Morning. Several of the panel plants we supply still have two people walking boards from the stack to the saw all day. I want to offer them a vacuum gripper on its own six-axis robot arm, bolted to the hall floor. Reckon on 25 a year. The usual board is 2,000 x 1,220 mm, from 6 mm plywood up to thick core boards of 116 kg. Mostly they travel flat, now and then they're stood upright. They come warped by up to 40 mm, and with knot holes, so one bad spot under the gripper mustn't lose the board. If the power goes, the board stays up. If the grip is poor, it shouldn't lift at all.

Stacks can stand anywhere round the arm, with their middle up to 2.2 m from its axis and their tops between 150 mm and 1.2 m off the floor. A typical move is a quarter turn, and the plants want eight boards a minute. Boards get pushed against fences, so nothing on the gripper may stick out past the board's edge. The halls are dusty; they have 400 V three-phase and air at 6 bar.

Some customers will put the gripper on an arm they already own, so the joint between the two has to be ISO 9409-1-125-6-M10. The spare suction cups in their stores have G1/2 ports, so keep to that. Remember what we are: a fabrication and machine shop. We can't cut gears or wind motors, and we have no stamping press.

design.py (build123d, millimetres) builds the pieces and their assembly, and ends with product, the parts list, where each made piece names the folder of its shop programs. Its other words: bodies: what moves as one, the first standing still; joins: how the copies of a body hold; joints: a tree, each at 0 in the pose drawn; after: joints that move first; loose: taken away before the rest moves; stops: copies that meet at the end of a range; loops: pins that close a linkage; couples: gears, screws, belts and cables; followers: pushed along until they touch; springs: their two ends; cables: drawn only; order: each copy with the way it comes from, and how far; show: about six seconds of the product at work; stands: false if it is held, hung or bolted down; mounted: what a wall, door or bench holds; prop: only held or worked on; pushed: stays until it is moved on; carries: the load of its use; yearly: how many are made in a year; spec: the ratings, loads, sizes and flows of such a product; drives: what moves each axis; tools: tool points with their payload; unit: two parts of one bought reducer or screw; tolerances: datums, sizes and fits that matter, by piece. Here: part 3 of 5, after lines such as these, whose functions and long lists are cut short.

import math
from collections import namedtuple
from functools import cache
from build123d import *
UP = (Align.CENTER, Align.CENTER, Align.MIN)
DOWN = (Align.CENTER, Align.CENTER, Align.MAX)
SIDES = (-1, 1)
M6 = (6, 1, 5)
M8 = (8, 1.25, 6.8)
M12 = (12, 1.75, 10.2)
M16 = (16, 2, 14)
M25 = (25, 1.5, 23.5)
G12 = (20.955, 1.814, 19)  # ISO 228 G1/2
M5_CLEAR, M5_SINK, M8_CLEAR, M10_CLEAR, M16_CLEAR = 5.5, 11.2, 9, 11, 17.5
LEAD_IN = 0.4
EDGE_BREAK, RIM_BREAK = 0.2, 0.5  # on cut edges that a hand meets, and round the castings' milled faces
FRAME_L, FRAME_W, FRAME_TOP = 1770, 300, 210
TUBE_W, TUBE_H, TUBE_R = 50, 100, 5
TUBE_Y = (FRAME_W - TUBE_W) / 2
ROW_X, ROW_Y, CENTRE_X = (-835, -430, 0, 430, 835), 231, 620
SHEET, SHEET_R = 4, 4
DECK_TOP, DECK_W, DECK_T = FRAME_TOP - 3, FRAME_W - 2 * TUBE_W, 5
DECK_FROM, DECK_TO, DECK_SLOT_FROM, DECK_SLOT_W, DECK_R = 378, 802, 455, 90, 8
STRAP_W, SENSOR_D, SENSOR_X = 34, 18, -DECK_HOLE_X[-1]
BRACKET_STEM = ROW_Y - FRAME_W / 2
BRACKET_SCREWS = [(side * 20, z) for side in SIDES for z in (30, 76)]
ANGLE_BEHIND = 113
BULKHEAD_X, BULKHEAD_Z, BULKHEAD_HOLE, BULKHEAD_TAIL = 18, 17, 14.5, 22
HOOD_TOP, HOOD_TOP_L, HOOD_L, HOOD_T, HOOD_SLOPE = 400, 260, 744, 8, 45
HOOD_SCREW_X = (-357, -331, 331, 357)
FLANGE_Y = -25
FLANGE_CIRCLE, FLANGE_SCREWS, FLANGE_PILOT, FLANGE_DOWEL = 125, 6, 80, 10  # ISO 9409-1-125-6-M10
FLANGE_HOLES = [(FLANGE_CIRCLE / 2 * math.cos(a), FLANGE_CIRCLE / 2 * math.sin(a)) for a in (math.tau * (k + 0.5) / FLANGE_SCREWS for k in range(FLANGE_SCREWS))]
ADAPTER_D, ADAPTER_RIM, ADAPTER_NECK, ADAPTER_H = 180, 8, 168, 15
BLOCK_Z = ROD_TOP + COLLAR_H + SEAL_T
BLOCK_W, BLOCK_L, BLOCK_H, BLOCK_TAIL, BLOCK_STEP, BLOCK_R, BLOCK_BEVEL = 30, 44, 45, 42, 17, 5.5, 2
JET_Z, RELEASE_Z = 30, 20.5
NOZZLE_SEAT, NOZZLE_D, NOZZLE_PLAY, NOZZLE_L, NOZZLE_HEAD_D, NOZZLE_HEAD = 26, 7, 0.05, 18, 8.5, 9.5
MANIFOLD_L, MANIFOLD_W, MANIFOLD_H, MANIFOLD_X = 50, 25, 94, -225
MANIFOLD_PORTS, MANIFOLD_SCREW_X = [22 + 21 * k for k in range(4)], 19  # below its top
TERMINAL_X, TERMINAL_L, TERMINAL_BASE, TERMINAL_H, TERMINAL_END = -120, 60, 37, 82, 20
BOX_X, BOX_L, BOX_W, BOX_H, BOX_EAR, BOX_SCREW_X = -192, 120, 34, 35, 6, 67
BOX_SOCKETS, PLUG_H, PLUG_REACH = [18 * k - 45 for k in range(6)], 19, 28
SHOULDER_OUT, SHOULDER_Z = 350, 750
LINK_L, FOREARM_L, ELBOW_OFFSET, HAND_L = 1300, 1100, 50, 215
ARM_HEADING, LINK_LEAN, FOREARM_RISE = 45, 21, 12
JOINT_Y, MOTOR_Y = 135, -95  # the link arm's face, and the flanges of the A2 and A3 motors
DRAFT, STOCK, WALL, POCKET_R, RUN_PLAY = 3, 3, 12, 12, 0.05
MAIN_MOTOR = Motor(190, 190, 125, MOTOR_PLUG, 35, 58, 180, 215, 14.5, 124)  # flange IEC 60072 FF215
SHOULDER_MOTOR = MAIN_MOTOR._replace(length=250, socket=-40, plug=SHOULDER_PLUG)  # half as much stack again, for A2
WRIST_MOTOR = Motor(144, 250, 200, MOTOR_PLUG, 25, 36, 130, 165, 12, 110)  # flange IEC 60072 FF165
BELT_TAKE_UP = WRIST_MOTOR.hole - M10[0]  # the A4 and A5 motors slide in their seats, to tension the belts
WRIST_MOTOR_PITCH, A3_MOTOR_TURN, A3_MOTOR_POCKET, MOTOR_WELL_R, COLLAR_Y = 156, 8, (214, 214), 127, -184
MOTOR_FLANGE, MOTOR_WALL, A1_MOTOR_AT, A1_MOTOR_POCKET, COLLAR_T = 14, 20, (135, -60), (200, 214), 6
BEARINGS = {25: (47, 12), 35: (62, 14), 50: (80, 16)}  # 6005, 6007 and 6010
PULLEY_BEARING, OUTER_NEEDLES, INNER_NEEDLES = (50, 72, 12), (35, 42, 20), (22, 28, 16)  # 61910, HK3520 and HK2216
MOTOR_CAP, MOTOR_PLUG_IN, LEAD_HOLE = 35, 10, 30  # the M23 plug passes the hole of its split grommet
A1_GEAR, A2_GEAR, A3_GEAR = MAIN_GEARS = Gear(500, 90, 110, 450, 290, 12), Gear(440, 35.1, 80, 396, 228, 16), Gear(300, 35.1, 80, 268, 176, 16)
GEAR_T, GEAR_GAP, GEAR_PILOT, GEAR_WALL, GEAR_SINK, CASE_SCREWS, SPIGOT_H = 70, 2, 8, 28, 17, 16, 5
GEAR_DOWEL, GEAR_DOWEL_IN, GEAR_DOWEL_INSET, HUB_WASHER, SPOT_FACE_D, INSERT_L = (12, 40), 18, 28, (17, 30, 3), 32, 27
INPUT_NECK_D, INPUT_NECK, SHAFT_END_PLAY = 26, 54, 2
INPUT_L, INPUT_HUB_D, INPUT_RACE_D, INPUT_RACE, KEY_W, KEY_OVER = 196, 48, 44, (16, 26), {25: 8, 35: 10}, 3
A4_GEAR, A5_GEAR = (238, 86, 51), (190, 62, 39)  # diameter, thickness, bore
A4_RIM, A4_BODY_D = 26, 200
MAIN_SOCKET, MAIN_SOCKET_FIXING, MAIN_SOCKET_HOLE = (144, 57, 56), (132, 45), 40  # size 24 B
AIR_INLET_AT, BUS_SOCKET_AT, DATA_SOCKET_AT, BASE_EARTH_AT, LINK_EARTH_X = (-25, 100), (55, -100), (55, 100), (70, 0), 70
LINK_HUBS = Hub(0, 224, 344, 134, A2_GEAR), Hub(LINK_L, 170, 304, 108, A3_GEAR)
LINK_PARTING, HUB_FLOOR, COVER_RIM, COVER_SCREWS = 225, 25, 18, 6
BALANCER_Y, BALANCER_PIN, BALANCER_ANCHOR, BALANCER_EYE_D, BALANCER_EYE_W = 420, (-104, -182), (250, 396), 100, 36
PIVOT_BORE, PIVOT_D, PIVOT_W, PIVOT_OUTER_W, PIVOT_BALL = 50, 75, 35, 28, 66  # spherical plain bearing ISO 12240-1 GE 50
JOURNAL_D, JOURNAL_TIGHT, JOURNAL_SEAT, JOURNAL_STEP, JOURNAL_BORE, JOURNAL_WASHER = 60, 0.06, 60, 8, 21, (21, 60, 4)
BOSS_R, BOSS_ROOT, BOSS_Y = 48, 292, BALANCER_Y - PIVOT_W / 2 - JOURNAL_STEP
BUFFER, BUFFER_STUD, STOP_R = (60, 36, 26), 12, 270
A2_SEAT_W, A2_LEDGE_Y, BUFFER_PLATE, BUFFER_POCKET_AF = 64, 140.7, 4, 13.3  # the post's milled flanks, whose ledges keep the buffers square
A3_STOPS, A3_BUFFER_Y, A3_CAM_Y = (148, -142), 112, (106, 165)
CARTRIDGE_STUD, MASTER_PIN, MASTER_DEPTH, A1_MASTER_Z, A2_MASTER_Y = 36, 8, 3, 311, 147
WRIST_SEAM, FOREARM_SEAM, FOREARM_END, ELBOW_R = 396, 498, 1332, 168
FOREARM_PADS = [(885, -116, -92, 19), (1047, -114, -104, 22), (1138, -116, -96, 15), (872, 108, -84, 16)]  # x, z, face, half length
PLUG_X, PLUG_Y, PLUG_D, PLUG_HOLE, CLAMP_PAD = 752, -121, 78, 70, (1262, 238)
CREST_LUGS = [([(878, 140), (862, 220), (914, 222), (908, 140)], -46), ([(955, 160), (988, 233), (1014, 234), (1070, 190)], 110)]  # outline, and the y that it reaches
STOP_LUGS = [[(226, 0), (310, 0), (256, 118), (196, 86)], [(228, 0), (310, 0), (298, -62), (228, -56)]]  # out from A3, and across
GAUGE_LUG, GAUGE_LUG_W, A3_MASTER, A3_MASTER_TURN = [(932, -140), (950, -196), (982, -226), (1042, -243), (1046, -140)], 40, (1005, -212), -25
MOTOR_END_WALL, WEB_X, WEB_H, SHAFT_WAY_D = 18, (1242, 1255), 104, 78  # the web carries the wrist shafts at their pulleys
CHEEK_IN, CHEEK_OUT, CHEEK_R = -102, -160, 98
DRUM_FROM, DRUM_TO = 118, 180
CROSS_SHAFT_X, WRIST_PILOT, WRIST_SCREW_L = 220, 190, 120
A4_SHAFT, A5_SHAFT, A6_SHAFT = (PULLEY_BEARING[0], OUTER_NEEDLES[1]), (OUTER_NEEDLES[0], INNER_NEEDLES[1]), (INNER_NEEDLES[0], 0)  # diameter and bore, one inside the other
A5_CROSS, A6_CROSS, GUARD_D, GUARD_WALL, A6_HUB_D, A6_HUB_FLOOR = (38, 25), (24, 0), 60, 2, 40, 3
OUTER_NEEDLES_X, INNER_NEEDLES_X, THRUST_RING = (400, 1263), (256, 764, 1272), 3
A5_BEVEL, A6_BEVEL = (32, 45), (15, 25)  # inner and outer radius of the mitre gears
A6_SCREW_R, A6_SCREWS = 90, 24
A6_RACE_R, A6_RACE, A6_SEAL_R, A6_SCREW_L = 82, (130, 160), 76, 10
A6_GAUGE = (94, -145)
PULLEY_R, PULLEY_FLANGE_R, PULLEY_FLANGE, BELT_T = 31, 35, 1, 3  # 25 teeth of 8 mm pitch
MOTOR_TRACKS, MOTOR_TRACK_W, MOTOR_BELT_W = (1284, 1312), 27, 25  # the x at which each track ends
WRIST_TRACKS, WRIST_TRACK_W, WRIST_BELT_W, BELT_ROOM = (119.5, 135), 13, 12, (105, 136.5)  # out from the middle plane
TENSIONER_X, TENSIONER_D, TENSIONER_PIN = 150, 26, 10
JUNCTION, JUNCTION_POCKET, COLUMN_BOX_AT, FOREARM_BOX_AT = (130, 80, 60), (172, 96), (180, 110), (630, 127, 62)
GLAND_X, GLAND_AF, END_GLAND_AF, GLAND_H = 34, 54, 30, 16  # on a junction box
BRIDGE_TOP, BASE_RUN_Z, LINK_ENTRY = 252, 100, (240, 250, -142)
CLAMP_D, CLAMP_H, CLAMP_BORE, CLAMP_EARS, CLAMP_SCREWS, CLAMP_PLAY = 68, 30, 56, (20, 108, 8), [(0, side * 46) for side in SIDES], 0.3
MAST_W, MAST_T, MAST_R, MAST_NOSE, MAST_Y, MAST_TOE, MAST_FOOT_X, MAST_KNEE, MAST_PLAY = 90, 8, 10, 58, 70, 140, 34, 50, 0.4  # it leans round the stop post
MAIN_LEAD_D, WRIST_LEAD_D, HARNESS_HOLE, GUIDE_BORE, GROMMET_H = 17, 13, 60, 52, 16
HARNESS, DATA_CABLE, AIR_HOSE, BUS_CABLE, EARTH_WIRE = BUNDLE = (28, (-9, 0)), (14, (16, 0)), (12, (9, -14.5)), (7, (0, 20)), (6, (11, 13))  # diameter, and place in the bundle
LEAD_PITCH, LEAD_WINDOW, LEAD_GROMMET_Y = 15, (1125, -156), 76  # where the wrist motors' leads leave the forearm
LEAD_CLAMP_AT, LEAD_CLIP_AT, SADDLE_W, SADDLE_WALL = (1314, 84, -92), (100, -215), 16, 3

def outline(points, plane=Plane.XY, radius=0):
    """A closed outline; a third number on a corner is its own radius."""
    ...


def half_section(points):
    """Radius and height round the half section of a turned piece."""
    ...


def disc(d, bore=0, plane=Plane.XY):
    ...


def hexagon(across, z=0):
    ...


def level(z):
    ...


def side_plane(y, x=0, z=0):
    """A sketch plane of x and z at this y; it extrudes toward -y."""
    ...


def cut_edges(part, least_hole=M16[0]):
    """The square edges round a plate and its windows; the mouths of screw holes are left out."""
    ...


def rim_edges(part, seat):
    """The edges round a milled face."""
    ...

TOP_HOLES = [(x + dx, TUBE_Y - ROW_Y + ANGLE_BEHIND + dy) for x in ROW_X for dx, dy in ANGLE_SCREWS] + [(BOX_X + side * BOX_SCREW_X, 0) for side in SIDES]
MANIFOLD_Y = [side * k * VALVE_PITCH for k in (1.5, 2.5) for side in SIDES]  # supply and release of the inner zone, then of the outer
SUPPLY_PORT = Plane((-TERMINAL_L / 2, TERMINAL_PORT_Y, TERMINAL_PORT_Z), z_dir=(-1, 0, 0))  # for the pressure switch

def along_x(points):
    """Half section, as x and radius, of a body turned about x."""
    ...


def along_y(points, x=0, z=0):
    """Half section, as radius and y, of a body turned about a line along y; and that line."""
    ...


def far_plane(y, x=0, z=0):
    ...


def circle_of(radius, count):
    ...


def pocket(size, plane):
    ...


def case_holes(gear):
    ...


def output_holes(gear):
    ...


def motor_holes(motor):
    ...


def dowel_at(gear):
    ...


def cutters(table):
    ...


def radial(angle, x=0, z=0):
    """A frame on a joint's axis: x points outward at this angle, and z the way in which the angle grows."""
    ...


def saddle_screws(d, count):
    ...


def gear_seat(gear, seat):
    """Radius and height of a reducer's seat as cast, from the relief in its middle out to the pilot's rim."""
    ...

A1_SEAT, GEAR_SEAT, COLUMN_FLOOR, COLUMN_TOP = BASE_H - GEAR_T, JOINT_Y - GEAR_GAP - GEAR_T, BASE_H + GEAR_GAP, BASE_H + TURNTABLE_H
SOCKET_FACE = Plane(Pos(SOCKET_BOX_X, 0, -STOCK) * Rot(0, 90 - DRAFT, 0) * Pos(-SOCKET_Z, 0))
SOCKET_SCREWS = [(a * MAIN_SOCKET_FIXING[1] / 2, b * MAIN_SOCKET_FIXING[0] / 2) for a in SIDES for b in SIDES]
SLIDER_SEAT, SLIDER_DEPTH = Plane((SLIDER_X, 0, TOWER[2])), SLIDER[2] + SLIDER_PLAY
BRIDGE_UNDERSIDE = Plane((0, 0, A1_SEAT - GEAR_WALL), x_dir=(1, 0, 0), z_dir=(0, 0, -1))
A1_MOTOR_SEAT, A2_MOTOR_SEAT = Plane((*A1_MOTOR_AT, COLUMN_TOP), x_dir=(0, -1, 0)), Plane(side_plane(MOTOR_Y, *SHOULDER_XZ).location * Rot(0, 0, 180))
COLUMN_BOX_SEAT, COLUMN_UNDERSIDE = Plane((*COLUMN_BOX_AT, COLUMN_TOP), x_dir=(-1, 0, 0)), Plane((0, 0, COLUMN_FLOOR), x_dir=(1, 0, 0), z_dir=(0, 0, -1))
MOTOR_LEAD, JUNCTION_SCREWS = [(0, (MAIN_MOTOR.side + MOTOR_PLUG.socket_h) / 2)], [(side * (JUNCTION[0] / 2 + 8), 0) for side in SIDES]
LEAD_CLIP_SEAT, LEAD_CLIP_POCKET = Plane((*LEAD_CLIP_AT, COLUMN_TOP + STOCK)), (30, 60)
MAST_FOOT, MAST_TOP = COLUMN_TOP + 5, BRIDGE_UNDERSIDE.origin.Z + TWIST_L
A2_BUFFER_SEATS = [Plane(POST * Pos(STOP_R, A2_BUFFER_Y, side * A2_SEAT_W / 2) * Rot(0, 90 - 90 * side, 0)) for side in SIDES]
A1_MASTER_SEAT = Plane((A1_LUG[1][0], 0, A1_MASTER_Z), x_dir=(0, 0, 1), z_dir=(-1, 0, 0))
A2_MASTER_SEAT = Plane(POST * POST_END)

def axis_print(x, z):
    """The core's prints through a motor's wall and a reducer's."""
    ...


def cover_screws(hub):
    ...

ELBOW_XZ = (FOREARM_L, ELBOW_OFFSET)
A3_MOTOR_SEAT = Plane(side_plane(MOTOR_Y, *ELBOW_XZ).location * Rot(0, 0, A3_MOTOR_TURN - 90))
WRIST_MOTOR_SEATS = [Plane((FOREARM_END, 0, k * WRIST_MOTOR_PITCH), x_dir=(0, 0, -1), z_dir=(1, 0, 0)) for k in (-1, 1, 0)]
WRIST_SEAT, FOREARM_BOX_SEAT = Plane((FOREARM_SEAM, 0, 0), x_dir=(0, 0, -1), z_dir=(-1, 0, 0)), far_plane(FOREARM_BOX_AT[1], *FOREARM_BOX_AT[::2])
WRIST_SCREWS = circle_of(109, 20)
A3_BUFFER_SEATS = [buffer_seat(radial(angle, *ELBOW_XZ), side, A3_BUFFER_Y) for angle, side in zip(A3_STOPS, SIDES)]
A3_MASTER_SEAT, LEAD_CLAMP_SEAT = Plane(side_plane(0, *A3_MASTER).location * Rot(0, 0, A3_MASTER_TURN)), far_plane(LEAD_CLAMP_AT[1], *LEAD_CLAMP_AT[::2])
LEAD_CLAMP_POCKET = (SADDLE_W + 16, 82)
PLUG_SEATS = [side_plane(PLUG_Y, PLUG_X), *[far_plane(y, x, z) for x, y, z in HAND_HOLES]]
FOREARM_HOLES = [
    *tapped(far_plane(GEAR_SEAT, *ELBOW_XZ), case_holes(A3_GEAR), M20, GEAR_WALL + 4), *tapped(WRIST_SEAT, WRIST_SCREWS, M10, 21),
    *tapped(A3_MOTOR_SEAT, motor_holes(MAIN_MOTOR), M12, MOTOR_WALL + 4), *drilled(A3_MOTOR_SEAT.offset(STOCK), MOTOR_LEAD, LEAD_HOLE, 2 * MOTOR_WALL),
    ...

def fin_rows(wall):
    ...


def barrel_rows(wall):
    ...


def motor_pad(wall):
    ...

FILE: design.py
@cache
def forearm_skin():
    front, rear, lip, gear_r = FOREARM_SEAM - STOCK, FOREARM_END + STOCK, JOINT_Y - 2 * GEAR_GAP, A3_GEAR.d / 2
    flat, shoulder = MOTOR_Y - STOCK, FOREARM_L - A3_MOTOR_POCKET[0] / 2 - 4
    with BuildPart() as skin:
        loft(barrel_rows(0))
        loft(fin_rows(0))
        extrude(outline([(front - 2.5, 0), (front + 1, 140), (rear - 1, 140), (rear + 2.5, 0), (rear - 1, -140), (front + 1, -140)]), 300, both=True, mode=Mode.INTERSECT)
        extrude(motor_pad(0), -flat, taper=DRAFT)
        extrude(outline([(shoulder, flat, 4), (rear, flat), (rear, -150), (shoulder - 5, -150)]), 300, both=True, mode=Mode.SUBTRACT)
        revolve(*along_y([(0, 0), (ELBOW_R + 4, 0), (ELBOW_R - 3, lip), (0, lip)], *ELBOW_XZ))
        for angle, lug in zip(A3_STOPS, STOP_LUGS):
            extrude(radial(angle, *ELBOW_XZ) * outline(lug, side_plane(0), 9), lip + 2, dir=(0, 1, 0), taper=DRAFT)
        for lug, y in (*CREST_LUGS, (GAUGE_LUG, GAUGE_LUG_W)):
            extrude(outline(lug, side_plane(0), 7), abs(y), dir=(0, math.copysign(1, y), 0), taper=DRAFT)
        extrude(disc(LEAD_HOLE + 22, 0, Plane(A3_MOTOR_SEAT.location * Pos(*MOTOR_LEAD[0], STOCK - 40))), 40, taper=DRAFT)
        extrude(pocket((SADDLE_W + 14, 80), LEAD_CLAMP_SEAT.offset(-WALL)), WALL + STOCK, taper=DRAFT)
        for seat in PLUG_SEATS[1:]:
            extrude(disc(PLUG_D + WALL, 0, seat.offset(-WALL)), WALL + STOCK, taper=DRAFT)
        extrude(disc(HARNESS_HOLE + WALL, 0, far_plane(LEAD_GROMMET_Y - 2 * WALL, *LEAD_WINDOW)), 2 * WALL, taper=DRAFT)
        extrude(pocket(JUNCTION_POCKET, FOREARM_BOX_SEAT.offset(-90)), 90 + STOCK, taper=DRAFT)
        extrude(pocket((58, 50), side_plane(0, *CLAMP_PAD)), 46, taper=DRAFT)
        for x, z, face, r in FOREARM_PADS:
            with BuildSketch(side_plane(face + 70, x, z)):
                SlotOverall(2 * r + 7, r + 11)
            extrude(amount=70, taper=DRAFT)
        revolve(*along_y([(0, GEAR_SEAT - 4), *gear_seat(A3_GEAR, GEAR_SEAT), (gear_r + 2, GEAR_SEAT + GEAR_PILOT), (gear_r + 6, lip), (400, lip), (400, 150), (0, 150)], *ELBOW_XZ), mode=Mode.SUBTRACT)
    return skin.part


def end_prints():
    """The core's prints through the wrist's seat and the three motors'."""
    r, m = WRIST_PILOT / 2 - STOCK, WRIST_MOTOR.window / 2
    prints = [(along_x([(FOREARM_SEAM - 80, 0), (FOREARM_SEAM - 70, r), (FOREARM_SEAM + 80, r), (FOREARM_SEAM + 80, 0)]), Axis.X)]
    section = along_x([(FOREARM_END - 50, 0), (FOREARM_END - 50, m), (FOREARM_END + 50, m), (FOREARM_END + 56, 0)])
    return prints + [(Pos(0, 0, seat.origin.Z) * section, Axis(seat.origin, seat.z_dir)) for seat in WRIST_MOTOR_SEATS]


@cache
def forearm_room():
    front, rear, near, step = FOREARM_SEAM + GEAR_WALL, FOREARM_END - MOTOR_END_WALL, MOTOR_Y + MOTOR_WALL, FOREARM_L - A3_MOTOR_POCKET[0] / 2 - 18
    with BuildPart() as room:
        loft(barrel_rows(WALL))
        loft(fin_rows(WALL))
        extrude(motor_pad(WALL), -MOTOR_Y, taper=DRAFT)
        extrude(outline([(front, -140), (front, 140), (rear, 140), (rear, near), (step, near, 10), (step - 20, -140)]), 300, both=True, mode=Mode.INTERSECT)
        extrude(disc(2 * ELBOW_R - 6, 0, far_plane(GEAR_SEAT - GEAR_WALL, *ELBOW_XZ)), 120, mode=Mode.SUBTRACT)
        extrude(disc(SHAFT_WAY_D, 0, Plane.YZ.offset(front)), rear - front)
        extrude(pocket((2 * ELBOW_R, WEB_H), Plane.YZ.offset(WEB_X[0])), WEB_X[1] - WEB_X[0], mode=Mode.SUBTRACT)
        extrude(disc(PULLEY_BEARING[1] - 2 * STOCK, 0, Plane.YZ.offset(front)), rear - front)
        for section, axis in (axis_print(*ELBOW_XZ), *end_prints()):
            revolve(section, axis)
    return room.part


def make_forearm():
    """The wrist centre is its origin."""
    skin, room, holes = forearm_skin(), forearm_room(), cutters(FOREARM_HOLES)
    with BuildPart() as arm:
        add(skin)
        add(room, mode=Mode.SUBTRACT)
        for seat in (WRIST_SEAT, WRIST_MOTOR_SEATS[0]):
            split(bisect_by=seat, keep=Keep.BOTTOM)
        extrude(disc(A3_GEAR.d, 0, far_plane(GEAR_SEAT, *ELBOW_XZ)), GEAR_T, mode=Mode.SUBTRACT)
        extrude(pocket(A3_MOTOR_POCKET, side_plane(MOTOR_Y, *ELBOW_XZ)), 2 * STOCK, mode=Mode.SUBTRACT)
        fillet(arm.edges(Select.NEW), EDGE_BREAK)
        extrude(pocket(JUNCTION_POCKET, FOREARM_BOX_SEAT), 2 * STOCK, mode=Mode.SUBTRACT)
        for seat in (WRIST_SEAT, WRIST_MOTOR_SEATS[2], FOREARM_BOX_SEAT):
            fillet(rim_edges(arm, seat), RIM_BREAK)
        for d, seat in ((WRIST_PILOT, WRIST_SEAT), (MAIN_MOTOR.pilot, A3_MOTOR_SEAT), (WRIST_MOTOR.pilot, WRIST_MOTOR_SEATS[2])):
            extrude(disc(d, 0, seat), -GEAR_PILOT, mode=Mode.SUBTRACT)
        with BuildSketch(*WRIST_MOTOR_SEATS[:2]):
            SlotCenterToCenter(BELT_TAKE_UP, WRIST_MOTOR.pilot)
        extrude(amount=-GEAR_PILOT, mode=Mode.SUBTRACT)
        extrude(disc(PULLEY_BEARING[1], 0, Plane.YZ.offset(WEB_X[0])), WEB_X[1] - WEB_X[0], mode=Mode.SUBTRACT)  # the pulley bearing floats in it
        extrude(pocket(LEAD_CLAMP_POCKET, LEAD_CLAMP_SEAT), WALL, mode=Mode.SUBTRACT)
        fillet(arm.edges(Select.NEW), EDGE_BREAK)
        for seat in PLUG_SEATS:
            extrude(disc(PLUG_D, 0, seat), 20, mode=Mode.SUBTRACT)
            extrude(disc(PLUG_HOLE, 0, seat), -MOTOR_WALL, mode=Mode.SUBTRACT)
        add(holes, mode=Mode.SUBTRACT)
    return arm.part


def cover_blank(hub):
    with BuildSketch() as blank:
        Circle(hub.opening + COVER_RIM)
        with Locations(*cover_screws(hub)):
            Circle(M5_CLEAR / 2, mode=Mode.SUBTRACT)
        if hub.x:  # the harness comes out on the axis of A3
            Circle(HARNESS_HOLE / 2, mode=Mode.SUBTRACT)
    return blank.sketch


def make_shoulder_cover():
    with BuildPart() as cover:
        extrude(cover_blank(LINK_HUBS[0]), SHEET)
        chamfer(cut_edges(cover), EDGE_BREAK)
    return cover.part


def make_elbow_cover():
    with BuildPart() as cover:
        extrude(cover_blank(LINK_HUBS[1]), SHEET)
    return cover.part


JOURNAL_R, PIVOT_R, JOURNAL_L = (JOURNAL_D + JOURNAL_TIGHT) / 2, (PIVOT_BORE - 0.02) / 2, JOURNAL_STEP + PIVOT_W - 0.5
JOURNAL_SHANK = [(JOURNAL_R, JOURNAL_STEP - 2), (JOURNAL_R, 3 - JOURNAL_SEAT), (JOURNAL_R - 1, -JOURNAL_SEAT)]
JOURNAL_PIN = [(JOURNAL_R, JOURNAL_STEP - 2), (JOURNAL_R - 2, JOURNAL_STEP), (PIVOT_R, JOURNAL_STEP), (PIVOT_R, JOURNAL_L - 1), (PIVOT_R - 1, JOURNAL_L)]


def make_balancer_journal():
    """It is pressed in to the floor of its seat; screw and washer clamp the bearing's inner ring against its shoulder."""
    bore = JOURNAL_BORE / 2
    with BuildPart() as journal:
        revolve(half_section([(bore, JOURNAL_L), *reversed(JOURNAL_PIN), *JOURNAL_SHANK[1:], (bore, -JOURNAL_SEAT)]), Axis.Z)
    return journal.part


def collar_blank():
    with BuildSketch() as blank:
        Circle(MOTOR_WELL_R + 8)
        add(notched_square(MAIN_MOTOR.side - 1.6, 0), mode=Mode.SUBTRACT)
    return blank.sketch


def make_motor_collar():
    """Stretched over the A2 motor, it keeps dust out of the well."""
    with BuildPart() as collar:
        extrude(collar_blank(), COLLAR_T)
    return collar.part


# ---- The arm's bought units: wrist, reducers, motors and balancer. Gear teeth are left out

def make_forearm_plug():
    r = PLUG_HOLE / 2
    with BuildPart() as plug:
        revolve(half_section([(0, 0), (r - 5, 0), (r - 5, -9), (r - 0.5, -9), (r + 1.4, -4), (r + 1.4, -2), (r, -2), (r, 0), (PLUG_D / 2 - 0.3, 0), (PLUG_D / 2 - 0.3, 8, 2), (0, 8)]), Axis.Z)
    return plug.part


def make_grommet(hole, bores, barb=1):
    """Its two barbs grip in a cast wall, or close on both sides of a cover."""
    r, high, low = hole / 2, (SHEET - GROMMET_H) / 2, -(SHEET + GROMMET_H) / 2
    with BuildPart() as grommet:
        revolve(half_section([(0, 0), (r - LEAD_IN, 0), (r + barb, high + 2), (r + barb, high), (r + barb / 2, high), (r + barb / 2, low), (r + barb, low), (r + barb, low - 2),
                              (r - LEAD_IN, -GROMMET_H), (0, -GROMMET_H)]), Axis.Z)
        for d, at in bores:
            with Locations(at):
                Hole(d / 2)
    return grommet.part


def make_twist_clamp():
    """Its halves squeeze the insert onto the lines; their seam and the two screws across it are left out"""
    spigot, mouth, bore = HARNESS_HOLE / 2 - CLAMP_PLAY, GUIDE_BORE / 2, CLAMP_BORE / 2
    with BuildPart() as clamp:
        Box(*CLAMP_EARS, align=UP)
        fillet(clamp.edges().filter_by(Axis.Z), DECK_R)
        Hole(bore)
        revolve(half_section([(mouth, -MAST_T), (spigot - 1, -MAST_T), (spigot, 1 - MAST_T), (spigot, 0), (CLAMP_D / 2, 0), (CLAMP_D / 2, CLAMP_H), (bore, CLAMP_H), (bore, 0), (mouth, 0)]), Axis.Z)
        with Locations(*CLAMP_SCREWS):
            Hole(M5_CLEAR / 2)
    return clamp.part


def make_twist_clamp_insert():
    with BuildPart() as insert:
        Cylinder(CLAMP_BORE / 2, CLAMP_H, align=UP)
        for d, at in (HARNESS, DATA_CABLE, AIR_HOSE, BUS_CABLE):
            with Locations(at):
                Hole(d / 2)
    return insert.part


def make_stop_buffer():
    with BuildPart() as buffer:
        Box(*BUFFER, align=UP)
        fillet(buffer.edges().group_by(Axis.Z)[-1], 3)
        Cylinder(M8[0] / 2, BUFFER_STUD, align=DOWN)
    return buffer.part


def make_buffer_plate():
    with BuildPart() as plate:
        Box(*BUFFER[:2], BUFFER_PLATE, align=UP)
        Hole(M8_CLEAR / 2)
    return plate.part


def make_buffer_pad():
    """Vulcanised onto its plate; the pocket takes the screw's head, or keeps the nut from turning."""
    with BuildPart() as pad:
        Box(*BUFFER, align=UP)
        fillet(pad.edges().group_by(Axis.Z)[-1], 3)
        extrude(hexagon(BUFFER_POCKET_AF), BUFFER[2], mode=Mode.SUBTRACT)
    return pad.part


def make_saddle(d, count):
    """It clamps leads that run side by side along x."""
    screws, height = saddle_screws(d, count), d + 2 * SADDLE_WALL
    with BuildPart() as saddle:
        Box(SADDLE_W, (count - 1) * LEAD_PITCH + height, height, align=UP)
        fillet(saddle.edges().filter_by(Axis.X).group_by(Axis.Z)[-1], d / 2)
        Box(SADDLE_W, 2 * screws[1][1] + 12, SADDLE_WALL, align=UP)
        with Locations(*screws):
            Hole(M5_CLEAR / 2)
        with Locations(Plane.YZ), Locations((0, height / 2)), GridLocations(LEAD_PITCH, 0, count, 1):
            Hole(d / 2)
    return saddle.part


def make_motor_plug(size):
    r, stud = size.d / 2, size.thread[0] / 2
    with BuildPart() as plug:
        revolve(half_section([(0, -MOTOR_PLUG_IN), (stud, -MOTOR_PLUG_IN), (stud, 0), (r, 0), (r, 20), (r - 1.5, 21), (r - 1.5, size.length, 2), (0, size.length)]), Axis.Z)
    return plug.part


def make_main_socket():
    length, width, height = MAIN_SOCKET
    with BuildPart() as socket:
        Box(width, length, BOX_EAR, align=UP)
        Box(width, length - 24, height, align=UP)
        fillet(socket.edges().filter_by(Axis.Z).group_by(Axis.Z)[0], 4)
        with Locations(level(height)):
            Box(34, length - 33, 18, align=DOWN, mode=Mode.SUBTRACT)  # the keyed insert lies sunk, out of a finger's reach
        with Locations(*SOCKET_SCREWS):
            Hole(M5_CLEAR / 2)
    return socket.part


def make_bus_socket():
    with BuildPart() as socket:
        extrude(hexagon(36), 8)
        extrude(disc(32, 24), 34)
        Cylinder(M25[0] / 2, WALL, align=DOWN)
    return socket.part


def make_air_inlet():
    with BuildPart() as inlet:
        extrude(hexagon(24), 8)
        Cylinder(10, 26, align=UP)
        Cylinder(G12[0] / 2, WALL, align=DOWN)
        Hole(AIR_HOSE[0] / 2 + 0.1)
    return inlet.part


def make_earth_stud():
    with BuildPart() as bolt:
        extrude(disc(M8[0], 0, level(-22)), 46)
        chamfer(bolt.edges().filter_by(GeomType.CIRCLE), 0.8)
        for z in (0, 10):  # the lug lies between the collar and the nut
            extrude(hexagon(13, z), 6.5)
    return bolt.part


GAUGE_X, CHEEK_GAUGE_X = 462, 117
PULLEY_BEARING_X = (sum(WEB_X) - PULLEY_BEARING[2]) / 2
TENSIONER_XZ = (TENSIONER_X, PULLEY_R + BELT_T + TENSIONER_D / 2)


def make_wrist_collar():
    """The gear case between the forearm and the A4 reducer, with the web for the drive shafts' bearing."""
    start, end, r = WRIST_SEAM + A4_RIM, FOREARM_SEAM + SPIGOT_H, A4_GEAR[0] / 2
    pilot, (seat, width) = (WRIST_PILOT - RUN_PLAY) / 2, BEARINGS[A4_SHAFT[0]]
    with BuildPart() as collar:
        revolve(along_x([(start, A4_BODY_D / 2), (start, r - 2), (start + 1.5, r), (FOREARM_SEAM - 1.5, r), (FOREARM_SEAM, r - 3), (FOREARM_SEAM, pilot), (end - 1, pilot), (end, pilot - 1),
                         (end, seat / 2), (end - width, seat / 2), (end - width, A4_BODY_D / 2)]), Axis.X)
        with Locations(WRIST_SEAT), Locations(*WRIST_SCREWS):
            Hole(M10_CLEAR / 2)
        with BuildSketch(side_plane(12 - r, GAUGE_X)):
            RectangleRounded(38, 21, 5)
        extrude(amount=20, mode=Mode.SUBTRACT)
        extrude(disc(20, 16, side_plane(10 - r, GAUGE_X - 3, -36)), 20, mode=Mode.SUBTRACT)  # oil plug
    return collar.part


def make_mastering_gauge():
    with BuildPart() as gauge:
        Box(30, 18, 5, align=UP)
        Cylinder(7, 13, align=UP)
        with Locations(level(13)):
            Hole(3, 6)
    return gauge.part


def make_mastering_cartridge():
    with BuildPart() as cartridge:
        add(make_mastering_gauge())
        Cylinder(M12[0] / 2, CARTRIDGE_STUD, align=DOWN)
        Hole(MASTER_PIN / 2)
    return cartridge.part


def make_shaft_guard():
    """It stands still, from the wrist collar to the pulley bearing, and keeps the motor leads off the drive shafts."""
    start, end, r, rim = FOREARM_SEAM + SPIGOT_H, PULLEY_BEARING_X, GUARD_D / 2, PULLEY_BEARING[1] / 2 - 1
    with BuildPart() as guard:
        revolve(along_x([(start, rim + 2), (start, 55), (start + 5, 55), (start + 5, r), (end - 8, r), (end - 3, rim), (end, rim), (end, rim - GUARD_WALL),
                         (end - 7, r - GUARD_WALL), (start + 1, r - GUARD_WALL), (start + 1, rim + 2)]), Axis.X)
    return guard.part


CHEEK_GROOVE, CHEEK_SCREWS = (70, 89), 24


def make_wrist_housing():
    with BuildPart() as wrist:
        extrude(outline([(0, -92), (316, -92, 70), (316, 92, 70), (0, 92)], side_plane(-20)), -20 - CHEEK_OUT, dir=(0, -1, 0))
        extrude(outline([(-10, 0), (-10, CHEEK_OUT + 6), (246, CHEEK_OUT + 6, 140), (330, -88), (330, 0)]), 100, both=True, mode=Mode.INTERSECT)
        extrude(outline([(-10, CHEEK_IN), (135, CHEEK_IN, 20), (194, -10), (-10, -10)]), 100, both=True, mode=Mode.SUBTRACT)
        revolve(*along_y([(0, CHEEK_IN), (CHEEK_R, CHEEK_IN), (CHEEK_R, CHEEK_OUT, 3), (0, CHEEK_OUT)]))
        revolve(along_x([(140, 0), (140, 22, 10), (170, 66, 20), (240, 96, 100), (WRIST_SEAM - 36, 96), (WRIST_SEAM - 34, 98), (WRIST_SEAM - 2, 98), (WRIST_SEAM - 2, 0)]), Axis.X)
        revolve(along_x([(150, 0), (150, 20), (176, 57), (245, 82), (WRIST_SEAM - 18, 82), (WRIST_SEAM - 18, 26), (WRIST_SEAM, 26), (WRIST_SEAM, 0)]), Axis.X, mode=Mode.SUBTRACT)
        with BuildSketch(side_plane(-BELT_ROOM[0])):
            with Locations((CROSS_SHAFT_X / 2, 0)):
                SlotCenterToCenter(CROSS_SHAFT_X, 2 * PULLEY_FLANGE_R + 2)  # room for the belts
            with Locations(TENSIONER_XZ):
                Circle(TENSIONER_D / 2 + 3)
                Circle(TENSIONER_PIN / 2, mode=Mode.SUBTRACT)  # the rollers' eccentric pins
        extrude(amount=BELT_ROOM[1] - BELT_ROOM[0], mode=Mode.SUBTRACT)
        for x in (0, CROSS_SHAFT_X):
            extrude(disc(39, 0, side_plane(-40, x)), 70, mode=Mode.SUBTRACT)
        extrude(disc(2 * CHEEK_GROOVE[1], 0, side_plane(CHEEK_OUT)), -12, mode=Mode.SUBTRACT)
        with BuildSketch(side_plane(CHEEK_OUT, CHEEK_GAUGE_X)):
            RectangleRounded(24, 40, 6)
        extrude(amount=-18, mode=Mode.SUBTRACT)
    return wrist.part


def make_wrist_cap():
    with BuildPart() as cap:
        revolve(half_section([(0, 0), (CHEEK_GROOVE[0], 0), (CHEEK_GROOVE[0], 13, 2), (44, 13), (41, 6), (0, 6)]), Axis.Z)
        with Locations(level(13)), PolarLocations(54, 4, 45):
            Cylinder(4.5, 3)
    return cap.part


def make_screw_ring(radius, count, head, shank=None):
    """A circle of cap screws on their common washer."""
    places = circle_of(radius, count)
    with BuildPart() as ring:
        extrude(disc(2 * radius + head / 2, 2 * radius - head / 2), 0.5)
        with Locations(*places):
            Cylinder(head / 2, 0.62 * head, align=UP)
            if shank:
                Cylinder(M6[0] / 2, shank, align=DOWN)
        with BuildSketch(level(0.62 * head)), Locations(*places):
            RegularPolygon(0.29 * head, 6)
        extrude(amount=-0.35 * head, mode=Mode.SUBTRACT)
    return ring.part


def make_hand_housing():
    """The swing frame of A5; A6 points down."""
    face = CHEEK_IN + 2
    with BuildPart() as hand:
        revolve(*along_y([(0, face), (114, face, 2), (114, face + 34, 4), (103, face + 36), (103, 100, 60), (0, 100)]))
        Cylinder(92, DRUM_FROM, align=DOWN)
        revolve(*along_y([(0, face), (A5_GEAR[0] / 2, face), (A5_GEAR[0] / 2, face + A5_GEAR[1]), (80, face + A5_GEAR[1]), (88, 84, 50), (0, 84)]), mode=Mode.SUBTRACT)
        Cylinder(BEARINGS[25][0] / 2, DRUM_FROM, align=DOWN, mode=Mode.SUBTRACT)
        with BuildSketch(side_plane(face)), PolarLocations(110, 20):
            Circle(7)
            Circle(3.5, mode=Mode.SUBTRACT)  # screw heads in their notches
        extrude(amount=-14, mode=Mode.SUBTRACT)
    return hand.part


def make_a6_reducer_case():
    with BuildPart() as drum:
        revolve(half_section([(50, -DRUM_FROM), (98.5, -DRUM_FROM, 8), (98.5, -164), (95, -166), (95, -DRUM_TO),
                              (A6_SEAL_R, -DRUM_TO), (A6_SEAL_R, -A6_RACE[1]), (A6_RACE_R, -A6_RACE[1]), (A6_RACE_R, -A6_RACE[0]), (50, -A6_RACE[0])]), Axis.Z)
        with Locations(level(-DRUM_TO)), Locations(*circle_of(A6_SCREW_R, A6_SCREWS)):
            Cylinder(M6[0] / 2, A6_SCREW_L + 2, align=UP, mode=Mode.SUBTRACT)
        extrude(pocket((60, 26), far_plane(A6_GAUGE[0], 0, A6_GAUGE[1])), WALL, mode=Mode.SUBTRACT)
    return drum.part


FLANGE_TAP = 20


def make_robot_flange():
    """The output of A6: ISO 9409-1-125-6-M10, with its face on z = 0."""
    r, neck = ADAPTER_NECK / 2, HAND_L - DRUM_TO - 1
    seal, race, low, high = A6_SEAL_R - RUN_PLAY, A6_RACE_R - RUN_PLAY, HAND_L - A6_RACE[1] + RUN_PLAY, HAND_L - A6_RACE[0] - RUN_PLAY
    with BuildPart() as flange:
        revolve(half_section([(0, 8), (FLANGE_PILOT / 2, 8), (FLANGE_PILOT / 2, 1), (FLANGE_PILOT / 2 + 1, 0), (r - 1, 0), (r, 1), (r, 10), (r - 3, 11), (r - 3, 15), (r, 16), (r, neck), (seal, neck),
                              (seal, low), (race, low), (race, high), (13, high), (13, 40), (0, 40)]), Axis.Z)
        with Locations(*FLANGE_HOLES):
            Hole(5, FLANGE_TAP)
        with Locations((FLANGE_CIRCLE / 2, 0)):
            Hole(FLANGE_DOWEL / 2, 10)
    return flange.part


def make_reducer_case(d, thick):
    """The pin ring of a cycloidal reducer, with the race of its main bearing."""
    r, outside = 0.36 * d, (d - RUN_PLAY) / 2
    with BuildPart() as case:
        revolve(half_section([(r, 0), (outside - 1, 0), (outside, 1), (outside, thick), (r, thick), (r, 0.7 * thick), (r + 8, 0.7 * thick), (r + 8, 0.3 * thick), (r, 0.3 * thick)]), Axis.Z)
    return case.part


def make_reducer_output(d, thick, bore):
    r, low, high, face = 0.36 * d - RUN_PLAY, 0.3 * thick + RUN_PLAY, 0.7 * thick - RUN_PLAY, thick + GEAR_GAP
    with BuildPart() as output:
        revolve(half_section([(bore / 2, GEAR_GAP), (r, GEAR_GAP), (r, low), (r + 8, low), (r + 8, high), (r, high), (r, face), (bore / 2, face)]), Axis.Z)
    return output.part


def make_a4_reducer_case():
    with BuildPart() as case:
        add(make_reducer_case(*A4_GEAR[:2]))
        extrude(disc(A4_GEAR[0], A4_BODY_D - RUN_PLAY), A4_GEAR[1] - A4_RIM, mode=Mode.SUBTRACT)
        with Locations(*WRIST_SCREWS):
            Hole(M10_CLEAR / 2)
    return case.part


def make_main_case(gear):
    with BuildPart() as case:
        add(make_reducer_case(gear.d, GEAR_T))
        with Locations(level(GEAR_T)), Locations(*case_holes(gear)):
            CounterBoreHole(M16_CLEAR / 2, 13, GEAR_SINK)
    return case.part


def make_main_output(gear):
    """That of A1 is hollow and bolted through from below, and its input stands off centre."""
    face, (low, high), input_at = GEAR_T + GEAR_GAP, INPUT_RACE, A1_MOTOR_AT if gear == A1_GEAR else (0, 0)
    with BuildPart() as output:
        add(make_reducer_output(gear.d, GEAR_T, gear.bore))
        extrude(disc(gear.spigot - RUN_PLAY, gear.bore, level(face)), SPIGOT_H)
        chamfer(output.edges().group_by(Axis.Z)[-1], 1)
        extrude(disc(INPUT_RACE_D + 2 * RUN_PLAY, 0, Plane((*input_at, low - RUN_PLAY))), high - low + 2 * RUN_PLAY, mode=Mode.SUBTRACT)
        with Locations((*dowel_at(gear), face)):
            Cylinder(GEAR_DOWEL[0] / 2, GEAR_DOWEL_IN, align=DOWN, mode=Mode.SUBTRACT)
        if gear == A1_GEAR:
            with Locations(input_at):
                Hole(A2_GEAR.bore / 2)
            with Locations(Pos(0, 0, GEAR_GAP) * Rot(180, 0, 0)), Locations(*output_holes(gear)):
                CounterBoreHole(M16_CLEAR / 2, 13, GEAR_SINK)
        else:
            with Locations(level(face)), Locations(*output_holes(gear)):
                Hole(M16[0] / 2, GEAR_WALL + 2)
    return output.part


def keyed(motor, z, play=0):
    """A motor's shaft with its parallel key, DIN 6885."""
    r = (motor.shaft + play) / 2
    with BuildSketch(level(z)) as sketch:
        Circle(r)
        Rectangle(r + KEY_OVER, KEY_W[motor.shaft] + play, align=(Align.MIN, Align.CENTER))
    return sketch.sketch


def make_input_shaft():
    """It runs in the reducer, and the motor's keyed shaft slips into its hub; the motor's flange is z = 0."""
    low, high = (z + A1_SEAT - COLUMN_TOP for z in INPUT_RACE)
    with BuildPart() as shaft:
        extrude(disc(INPUT_HUB_D, 0, level(-GEAR_PILOT)), -MAIN_MOTOR.reach)
        extrude(disc(MAIN_MOTOR.shaft, 0, level(-INPUT_L)), INPUT_L - MAIN_MOTOR.reach)
        extrude(disc(INPUT_RACE_D, 0, level(low)), high - low)
        extrude(disc(INPUT_HUB_D, INPUT_NECK_D, level(-GEAR_PILOT - MAIN_MOTOR.reach)), -INPUT_NECK, mode=Mode.SUBTRACT)  # at A3 the wrist's pulley bearing passes here
        extrude(keyed(MAIN_MOTOR, 0, RUN_PLAY), -MAIN_MOTOR.reach - SHAFT_END_PLAY, mode=Mode.SUBTRACT)
    return shaft.part


def notched_square(side, z):
    a, b = side / 2, 0.34 * side
    quarter = [(a, b), (b, b), (b, a)]
    return outline([(x * c - y * s, x * s + y * c) for c, s in ((1, 0), (0, 1), (-1, 0), (0, -1)) for x, y in quarter], level(z), 0.04 * side)


def socket_face(motor):
    """On the flank, facing the flange. The A2 motor has it on its cap, facing the rear, where it clears the well and lets the collar pass."""
    if motor == SHOULDER_MOTOR:
        return Plane((motor.socket, 0, motor.length + MOTOR_CAP + motor.plug.socket_h / 2), x_dir=(0, -1, 0), z_dir=(-1, 0, 0))
    return Plane((0, (motor.side + motor.plug.socket_h) / 2, motor.socket), x_dir=(-1, 0, 0), z_dir=(0, 0, -1))


def make_motor_case(motor):
    """Its flange is z = 0, and its shaft points to -z."""
    side, length, seat = motor.side, motor.length, BEARINGS[motor.shaft][0] / 2
    with BuildPart() as case:
        with BuildSketch():
            RectangleRounded(side, side, 0.14 * side)
            with Locations(*motor_holes(motor)):
                Circle(motor.hole / 2, mode=Mode.SUBTRACT)
        extrude(amount=MOTOR_FLANGE)
        Cylinder((motor.pilot - RUN_PLAY) / 2, SPIGOT_H, align=DOWN)
        chamfer(case.edges().group_by(Axis.Z)[0], 1)
        extrude(notched_square(side, MOTOR_FLANGE), length - MOTOR_FLANGE)
        extrude(notched_square(0.86 * side, length), MOTOR_CAP)  # the resolver's cap
        chamfer(case.edges().group_by(Axis.Z)[-1], 3)
        revolve(half_section([(0, -SPIGOT_H), (seat, -SPIGOT_H), (seat, 20), (0.42 * side, 20), (0.42 * side, length - 14), (seat, length - 14), (seat, length),
                              (0.25 * side, length), (0.25 * side, length + 28), (0, length + 28)]), Axis.Z, mode=Mode.SUBTRACT)
        if motor == WRIST_MOTOR:
            with BuildSketch(level(MOTOR_FLANGE)), GridLocations(0.5 * side, side, 2, 2):
                Rectangle(4, 3)  # grooves along both flanks
            extrude(amount=length - MOTOR_FLANGE, mode=Mode.SUBTRACT)
        with BuildSketch(socket_face(motor)), Locations((0, -2)):
            RectangleRounded(motor.plug.d + 2, motor.plug.socket_h + 4, 3)
        extrude(amount=-motor.plug.socket_l)
        extrude(disc(motor.plug.thread[0], 0, socket_face(motor)), -MOTOR_PLUG_IN - 2, mode=Mode.SUBTRACT)
    return case.part


def make_motor_stator(motor):
    with BuildPart() as stator:
        extrude(disc(0.84 * motor.side, 0.52 * motor.side + 2, level(24)), motor.length - 70)
    return stator.part


def make_motor_brake(motor):
    with BuildPart() as brake:
        extrude(disc(0.7 * motor.side, motor.shaft + 1, level(motor.length - 14)), -26)
    return brake.part


def make_motor_resolver(motor):
    with BuildPart() as resolver:
        extrude(disc(0.5 * motor.side, motor.shaft + 1, level(motor.length + 2)), 20)
    return resolver.part


def make_motor_rotor(motor):
    with BuildPart() as rotor:
        extrude(disc(motor.shaft, 0, level(-motor.reach)), motor.reach + motor.length + 22)
        extrude(keyed(motor, -motor.reach), motor.reach - GEAR_PILOT)
        extrude(disc(0.52 * motor.side, 0, level(20.2)), motor.length - 60.4)
    return rotor.part


def pulley_flanges(ends, width):
    """A flange before the first of these belt tracks, and one behind each."""
    return [disc(2 * PULLEY_FLANGE_R, 0, level(z)) for z in (ends[0] - width - PULLEY_FLANGE, *ends)]


def make_motor_pulley():
    """It has a flanged track for either belt; the motor's flange is z = 0."""
    front, back = ends = [x - FOREARM_END for x in MOTOR_TRACKS]
    with BuildPart() as pulley:
        extrude(disc(INPUT_HUB_D, 0, level(back)), -back - GEAR_PILOT)
        Box(1.5, INPUT_HUB_D + 1, -back, align=DOWN, mode=Mode.SUBTRACT)  # the clamp hub's slit
        extrude(disc(2 * PULLEY_R, 0, level(back)), front - back - MOTOR_TRACK_W)
        for flange in pulley_flanges(ends, MOTOR_TRACK_W):
            extrude(flange, PULLEY_FLANGE)
        extrude(keyed(WRIST_MOTOR, 0), -WRIST_MOTOR.reach, mode=Mode.SUBTRACT)
    return pulley.part


A6_HUB_FROM = FOREARM_END - WRIST_MOTOR.reach - SHAFT_END_PLAY - A6_HUB_FLOOR - CROSS_SHAFT_X


def thrust_rings(bearing, x):
    """A thrust washer with its circlip on either side of a shaft's front bearing"""
    bore, d, width = bearing
    with BuildPart() as rings:
        for start in (x - THRUST_RING, x + width):
            extrude(disc(d - 2, bore, level(start - CROSS_SHAFT_X)), THRUST_RING)
    return rings.part


def make_a5_drive_shaft():
    """Its pulley is hollow, and reaches over the hub of the A6 shaft."""
    with BuildPart() as shaft:
        add(make_drive_shaft(*A5_SHAFT, A5_BEVEL[0], MOTOR_TRACKS[1] - CROSS_SHAFT_X, A5_BEVEL[1], MOTOR_TRACK_W))
        add(thrust_rings(OUTER_NEEDLES, OUTER_NEEDLES_X[0]))
        extrude(disc(A6_HUB_D + 2 * SHAFT_END_PLAY, 0, level(A6_HUB_FROM - SHAFT_END_PLAY)), MOTOR_TRACK_W, mode=Mode.SUBTRACT)
    return shaft.part

def make_a6_drive_shaft():
    """It ends in the hub in which its motor's keyed shaft slides."""
    flange = FOREARM_END - CROSS_SHAFT_X
    with BuildPart() as shaft:
        add(make_drive_shaft(*A6_SHAFT, A6_BEVEL[0], A6_HUB_FROM, A6_BEVEL[1]))
        add(thrust_rings(INNER_NEEDLES, INNER_NEEDLES_X[0]))
        extrude(disc(A6_HUB_D, 0, level(A6_HUB_FROM)), flange - GEAR_PILOT - A6_HUB_FROM)
        extrude(keyed(WRIST_MOTOR, flange, RUN_PLAY), -WRIST_MOTOR.reach - SHAFT_END_PLAY, mode=Mode.SUBTRACT)
    return shaft.part


def make_ball_bearing(bore, d, width):
    with BuildPart() as bearing:
        extrude(disc(d, bore), width)
        chamfer(bearing.edges().filter_by(GeomType.CIRCLE), 0.6)
        for z in (0, width):  # the seals
            extrude(disc(d - 7, bore + 7, level(z)), 0.5, both=True, mode=Mode.SUBTRACT)
    return bearing.part


def make_drive_shaft(d, bore, start, end, bevel=0, track=0, flanged=False):
    """Along z from the point where its bevel gear's cone ends; a pulley with a track of this width sits at the far end."""
    with BuildPart() as shaft:
        extrude(disc(d, 0, level(start)), end - start)
        if bevel:
            revolve(half_section([(0, start), (start - 0.2, start), (bevel - 0.2, bevel), (bevel - 0.2, bevel + 4), (0, bevel + 4)]), Axis.Z)
        if track:
            extrude(disc(2 * PULLEY_R, 0, level(end)), -track)
        if flanged:
            for flange in pulley_flanges([end], track):
                extrude(flange, PULLEY_FLANGE)
        if bore:
            extrude(disc(bore), end + PULLEY_FLANGE, mode=Mode.SUBTRACT)
    return shaft.part


def make_belt(centres, track, width):
    """It lies in the middle of a track that ends at z = 0."""
    with BuildPart() as belt:
        with BuildSketch(level(-track / 2)), Locations((centres / 2, 0)):
            SlotCenterToCenter(centres, 2 * (PULLEY_R + BELT_T))
            SlotCenterToCenter(centres, 2 * PULLEY_R, mode=Mode.SUBTRACT)
        extrude(amount=width / 2, both=True)
    return belt.part


BALANCER_BARREL, BALANCER_BORE, BALANCER_ROD, BALANCER_ROD_R, PISTON_R = 430, (86, 405), 398, 20, 45


def balancer_eye():
    """Half section and axis of an eye, whose two lips hold the bearing's outer ring."""
    half = [(PIVOT_D / 2, PIVOT_OUTER_W / 2), (PIVOT_D / 2 - 2, PIVOT_OUTER_W / 2), (PIVOT_D / 2 - 2, BALANCER_EYE_W / 2), (BALANCER_EYE_D / 2, BALANCER_EYE_W / 2)]
    return along_y(half + [(r, -y) for r, y in reversed(half)])


def make_balancer_cylinder():
    """Its eye is the origin, and its rod leaves along x."""
    (floor, gland), root, rod = BALANCER_BORE, PIVOT_D / 2 + 3, BALANCER_ROD_R + RUN_PLAY
    with BuildPart() as cylinder:
        revolve(along_x([(root, 0), (root, 21), (56, 21), (72, 58), (BALANCER_BARREL, 58, 8), (BALANCER_BARREL, rod), (gland, rod), (gland, PISTON_R), (floor, PISTON_R), (floor, 0)]), Axis.X)
        revolve(*balancer_eye())
        for side in SIDES:  # nitrogen accumulators
            revolve(Pos(0, 0, side * 98) * along_x([(140, 0), (140, 45, 30), (320, 45, 30), (320, 0)]), Axis((0, 0, side * 98), (1, 0, 0)))
    return cylinder.part


def make_balancer_rod():
    root = -PIVOT_D / 2 - 3
    with BuildPart() as rod:
        revolve(along_x([(root, 0), (root, BALANCER_ROD_R), (30 - BALANCER_ROD, BALANCER_ROD_R), (30 - BALANCER_ROD, PISTON_R - RUN_PLAY),
                         (-BALANCER_ROD, PISTON_R - RUN_PLAY), (-BALANCER_ROD, 0)]), Axis.X)
        revolve(*balancer_eye())
    return rod.part


def make_pivot_inner_ring():
    with BuildPart() as ring:
        extrude(disc(PIVOT_D, PIVOT_BORE), PIVOT_W / 2, both=True)
        chamfer(ring.edges().filter_by(GeomType.CIRCLE), 0.6)
        Sphere((PIVOT_BALL - RUN_PLAY) / 2, mode=Mode.INTERSECT)
    return ring.part


def make_pivot_outer_ring():
    with BuildPart() as ring:
        Cylinder(PIVOT_D / 2, PIVOT_OUTER_W)
        Sphere(PIVOT_BALL / 2, mode=Mode.SUBTRACT)
    return ring.part


END_GLAND = Pos(-JUNCTION[0] / 2 - GLAND_H, -21, JUNCTION[2] / 2) * Rot(0, -90, 0)


def make_junction_box():
    with BuildPart() as box:
        Box(*JUNCTION, align=UP)
        fillet(box.edges().filter_by(Axis.Z), 10)
        Box(JUNCTION[0] + 30, 24, BOX_EAR, align=UP)
        for side in SIDES:  # cable glands
            extrude(Pos(side * GLAND_X, 0) * hexagon(GLAND_AF, JUNCTION[2]), GLAND_H)
        extrude(END_GLAND * hexagon(END_GLAND_AF), -GLAND_H - 5)
        with Locations(*JUNCTION_SCREWS):
            Hole(M5_CLEAR / 2)
    return box.part


# ---- Where things stand

def spot(place, *point):
    return tuple((place * Pos(*point)).position)


def heading(place, *way):
    return tuple((place * Pos(*way)).position - place.position)


FLIP, TO_X, TO_Y, TO_NEAR = Rot(180, 0, 0), Rot(0, 90, 0), Rot(-90, 0, 0), Rot(90, 0, 0)  # a piece's +z turned to -z, +x, +y and -y
ELBOW_AT = Vector(spot(Rot(0, FOREARM_RISE, 0), FOREARM_L, 0, ELBOW_OFFSET))  # from the wrist centre
SHOULDER_AT = ELBOW_AT + Vector(spot(Rot(0, 90 - LINK_LEAN, 0), LINK_L, 0, 0))
WRIST_Z = SHOULDER_Z - SHOULDER_AT.Z
LIP_Z = WRIST_Z - HAND_L - ADAPTER_H - HOOD_TOP

TOOL = Pos(0, 0, LIP_Z)
HOOD = TOOL * Pos(0, 0, HOOD_TOP)
ADAPTER = HOOD * Pos(0, FLANGE_Y)
HAND = Pos(0, FLANGE_Y, WRIST_Z) * Rot(0, 0, ARM_HEADING)
FOREARM = HAND * Rot(0, FOREARM_RISE, 0)
ELBOW = FOREARM * Pos(FOREARM_L, 0, ELBOW_OFFSET)
SHOULDER = HAND * Pos(SHOULDER_AT)
LINK = SHOULDER * Rot(0, -90 - LINK_LEAN, 0)
BASE = SHOULDER * Pos(SHOULDER_OUT, 0, -SHOULDER_Z)
MAIN_MOTORS = [BASE * A1_MOTOR_SEAT.location, BASE * A2_MOTOR_SEAT.location, FOREARM * A3_MOTOR_SEAT.location]
WRIST_MOTORS = [FOREARM * seat.location for seat in WRIST_MOTOR_SEATS]
GEAR_CASES = [BASE * Pos(0, 0, A1_SEAT), *[joint * Pos(0, GEAR_SEAT) * TO_Y for joint in (SHOULDER, ELBOW)]]
GEAR_OUTPUTS = [GEAR_CASES[0], *[LINK * Pos(hub.x, GEAR_SEAT) * TO_Y for hub in LINK_HUBS]]
SHAFT_BEARING = FOREARM * Pos(FOREARM_SEAM + SPIGOT_H - BEARINGS[50][1], 0) * TO_X
COVERS = [LINK * Pos(hub.x, hub.face) * TO_Y for hub in LINK_HUBS]
JOURNALS = [link * Pos(x, BOSS_Y, z) * TO_Y for link, (x, z) in ((BASE, BALANCER_ANCHOR), (LINK, BALANCER_PIN))]
ANCHOR = BASE * Pos(BALANCER_ANCHOR[0], BALANCER_Y, BALANCER_ANCHOR[1])
PIN_AT = Vector(spot(ANCHOR.inverse() * LINK, BALANCER_PIN[0], BALANCER_Y, BALANCER_PIN[1]))
BALANCER = ANCHOR * Rot(0, -math.degrees(math.atan2(PIN_AT.Z, PIN_AT.X)), 0)
COLUMN_BOX, FOREARM_BOX = BASE * COLUMN_BOX_SEAT.location, FOREARM * FOREARM_BOX_SEAT.location
A2_BUFFERS, A3_BUFFERS = [BASE * seat.location for seat in A2_BUFFER_SEATS], [FOREARM * seat.location for seat in A3_BUFFER_SEATS]
CARTRIDGES = [BASE * A1_MASTER_SEAT.location, BASE * A2_MASTER_SEAT.location, FOREARM * A3_MASTER_SEAT.location]
TRAILING_STOP = BASE * SLIDER_SEAT.location
PIVOTS = [p * Pos(0, 0, BALANCER_Y - BOSS_Y) for p in JOURNALS]
HUB_FIXINGS = [p * Pos(x, y, GEAR_T + GEAR_GAP + HUB_FLOOR) for p, hub in zip(GEAR_OUTPUTS[1:], LINK_HUBS) for x, y in output_holes(hub.gear)]
MOTOR_PLUGS = [p * socket_face(motor).location for p, motor in zip(MAIN_MOTORS[::2] + WRIST_MOTORS, [MAIN_MOTOR] * 2 + [WRIST_MOTOR] * 3)]
A2_PLUG = MAIN_MOTORS[1] * socket_face(SHOULDER_MOTOR).location
LEAD_CLIP, LEAD_CLAMP = BASE * LEAD_CLIP_SEAT.location, FOREARM * LEAD_CLAMP_SEAT.location
SADDLE_FIXINGS = [p * Pos(x, y, SADDLE_WALL) for p, leads in ((LEAD_CLIP, (MAIN_LEAD_D, 1)), (LEAD_CLAMP, (WRIST_LEAD_D, 3))) for x, y in saddle_screws(*leads)]
PANEL = BASE * SOCKET_FACE.location
EARTH_STUDS = [PANEL * Pos(BASE_EARTH_AT), LINK * Pos(LINK_EARTH_X, JOINT_Y + HUB_FLOOR) * TO_Y]
# A1 twists the bundle on its own axis, between a clamp under the base's bridge and one on the column's mast
TWIST_CLAMPS = [BASE * BRIDGE_UNDERSIDE.location, BASE * Pos(0, 0, MAST_TOP)]
TWIST_START = BASE * Pos(BRIDGE_UNDERSIDE.origin) * Rot(0, 0, 90)
# At the elbow the bundle turns freely in its guide, so that the twist of A3 spreads over more than a metre
HARNESS_GUIDE = COVERS[1] * Pos(0, 0, (SHEET + GROMMET_H) / 2)
HARNESS_CLAMP = LINK * Pos(LINK_ENTRY) * Rot(0, 0, 90) * Pos(0, 0, GROMMET_H)

# A station's exhaust points along its own -y: the near row, the far row, then the centre line
OUTER = [TOOL * Pos(x, side * ROW_Y) * Rot(0, 0, 90 + 90 * side) for side in SIDES for x in ROW_X]
CENTRE = [TOOL * Pos(-CENTRE_X, 0) * Rot(0, 0, -90), TOOL * Pos(CENTRE_X, 0) * Rot(0, 0, 90), TOOL * Rot(0, 0, 90)]
STATIONS = OUTER + CENTRE
BEHIND_NAMEPLATE = ROW_X.index(0)
BRACKETS = [s * Pos(0, BRACKET_STEM, FRAME_TOP) for s in OUTER]
CARRIERS = [s * Pos(0, 0, DECK_TOP) * Rot(0, 0, turn) for s, turn in zip(CENTRE, (0, 0, 180))]
SEATS = [s * Pos(0, 0, FRAME_TOP) for s in OUTER] + [c * Pos(0, 0, DECK_T) for c in CARRIERS]  # the faces that carry the sleeves
SEAT_T = [SHEET] * len(OUTER) + [DECK_T] * len(CENTRE)
ANGLES = [s * Pos(0, ANGLE_BEHIND) for s in SEATS]
BLOCKS = [s * Pos(0, 0, BLOCK_Z) for s in STATIONS]
NOZZLES = [b * Pos(0, NOZZLE_SEAT, JET_Z) * TO_NEAR for b in BLOCKS]
DIFFUSERS = [b * Pos(0, -BLOCK_L / 2, JET_Z) * TO_NEAR for b in BLOCKS]
# Two of each to a station: supply, then release
BULKHEADS = [a * Pos(x, 0, BULKHEAD_Z) * TO_NEAR * Rot(0, 0, 160 if k == BEHIND_NAMEPLATE else 135) for k, a in enumerate(ANGLES) for x in (BULKHEAD_X, -BULKHEAD_X)]
EJECTOR_ELBOWS = [b * port for b in BLOCKS for port in (Pos(0, BLOCK_TAIL, JET_Z) * TO_Y * Rot(0, 0, -90), Pos(-BLOCK_W / 2, 0, RELEASE_Z) * Rot(0, -90, 0))]

LONG_TUBES = [TOOL * Rot(0, 0, turn) * Pos(0, -TUBE_Y, FRAME_TOP - TUBE_H / 2) for turn in (0, 180)]
END_TUBES = [TOOL * Rot(0, 0, turn) * Pos(0, (TUBE_W - FRAME_L) / 2, FRAME_TOP - TUBE_H / 2) for turn in (-90, 90)]
DECK = TOOL * Pos(0, 0, DECK_TOP - DECK_T)
BRACKET_FIXINGS = [b * Pos(x, 0, -down) * TO_NEAR for b in BRACKETS for x, down in BRACKET_SCREWS]
TOP_FIXINGS = [tube * Pos(x, y, TUBE_H / 2) for tube in LONG_TUBES for x, y in TOP_HOLES]
HOOD_FIXINGS = [TOOL * Pos(x, side * TUBE_Y, FRAME_TOP) for side in SIDES for x in HOOD_SCREW_X]
NAMEPLATE = HOOD * Pos(0, -FRAME_W / 2, -HOOD_T)
STRAP = TOOL * Pos(SENSOR_X, 0, DECK_TOP)
TERMINAL = TOOL * Pos(TERMINAL_X, 0, DECK_TOP)
BOX = TOOL * Pos(BOX_X, -TUBE_Y, FRAME_TOP)
PLUGS = [BOX * Pos(x, 0, BOX_H) * Rot(0, 0, turn) for x, turn in zip(BOX_SOCKETS, (90, 90, 90, 90, 90, 0))]
PRESSURE_SWITCH = TERMINAL * SUPPLY_PORT.location
MANIFOLDS = [DECK * Pos(MANIFOLD_X, y) for y in MANIFOLD_Y]


def manifold_port(manifold, side, row):
    return MANIFOLDS[manifold] * Pos(side * MANIFOLD_L / 2, 0, -MANIFOLD_PORTS[row]) * Rot(0, 90 * side, 0)


# For each station but the middle one, which has valves of its own: its zone (inner 0, outer 1), and the side and row of its two ports
FEEDS = [(1, -1, 1), (0, -1, 1), (0, 1, 0), (0, 1, 2), (1, 1, 1), (1, -1, 2), (0, -1, 2), (0, 1, 1), (0, 1, 3), (1, 1, 2), (1, -1, 0), (1, 1, 0)]
OUTLETS = [manifold_port(2 * zone + line, side, row) for zone, side, row in FEEDS for line in (0, 1)]
SWITCHES = [manifold_port(1, -1, 0), manifold_port(3, -1, 3)]  # on the release lines, which stand under vacuum while the cups hold
SPARE_PORTS = [manifold_port(*port) for port in ((0, -1, 0), (0, -1, 3), (1, -1, 3), (2, -1, 3), (2, 1, 3), (3, 1, 3))]


# ---- Hoses and cables

def laid(body, place, corners, radius):
    """Points and directions along straight runs that are joined by bends of one radius."""
    points = [Vector(spot(place, *c)) for c in corners]
    ways = [(b - a).normalized() for a, b in zip(points, points[1:])]
    path = [(points[0], ways[0])]
    for corner, before, after in zip(points[1:], ways, ways[1:]):
        back = radius * math.tan(math.radians(before.get_angle(after) / 2))
        path += [(corner - before * back, before), (corner + after * back, after)]
    path.append((points[-1], ways[-1]))
    return [[body, tuple(p), tuple(way)] for k, (p, way) in enumerate(path) if k == 0 or (p - path[k - 1][0]).length > 0.5]


def on_tool(place, *point):
    return spot(TOOL.inverse() * place, *point)
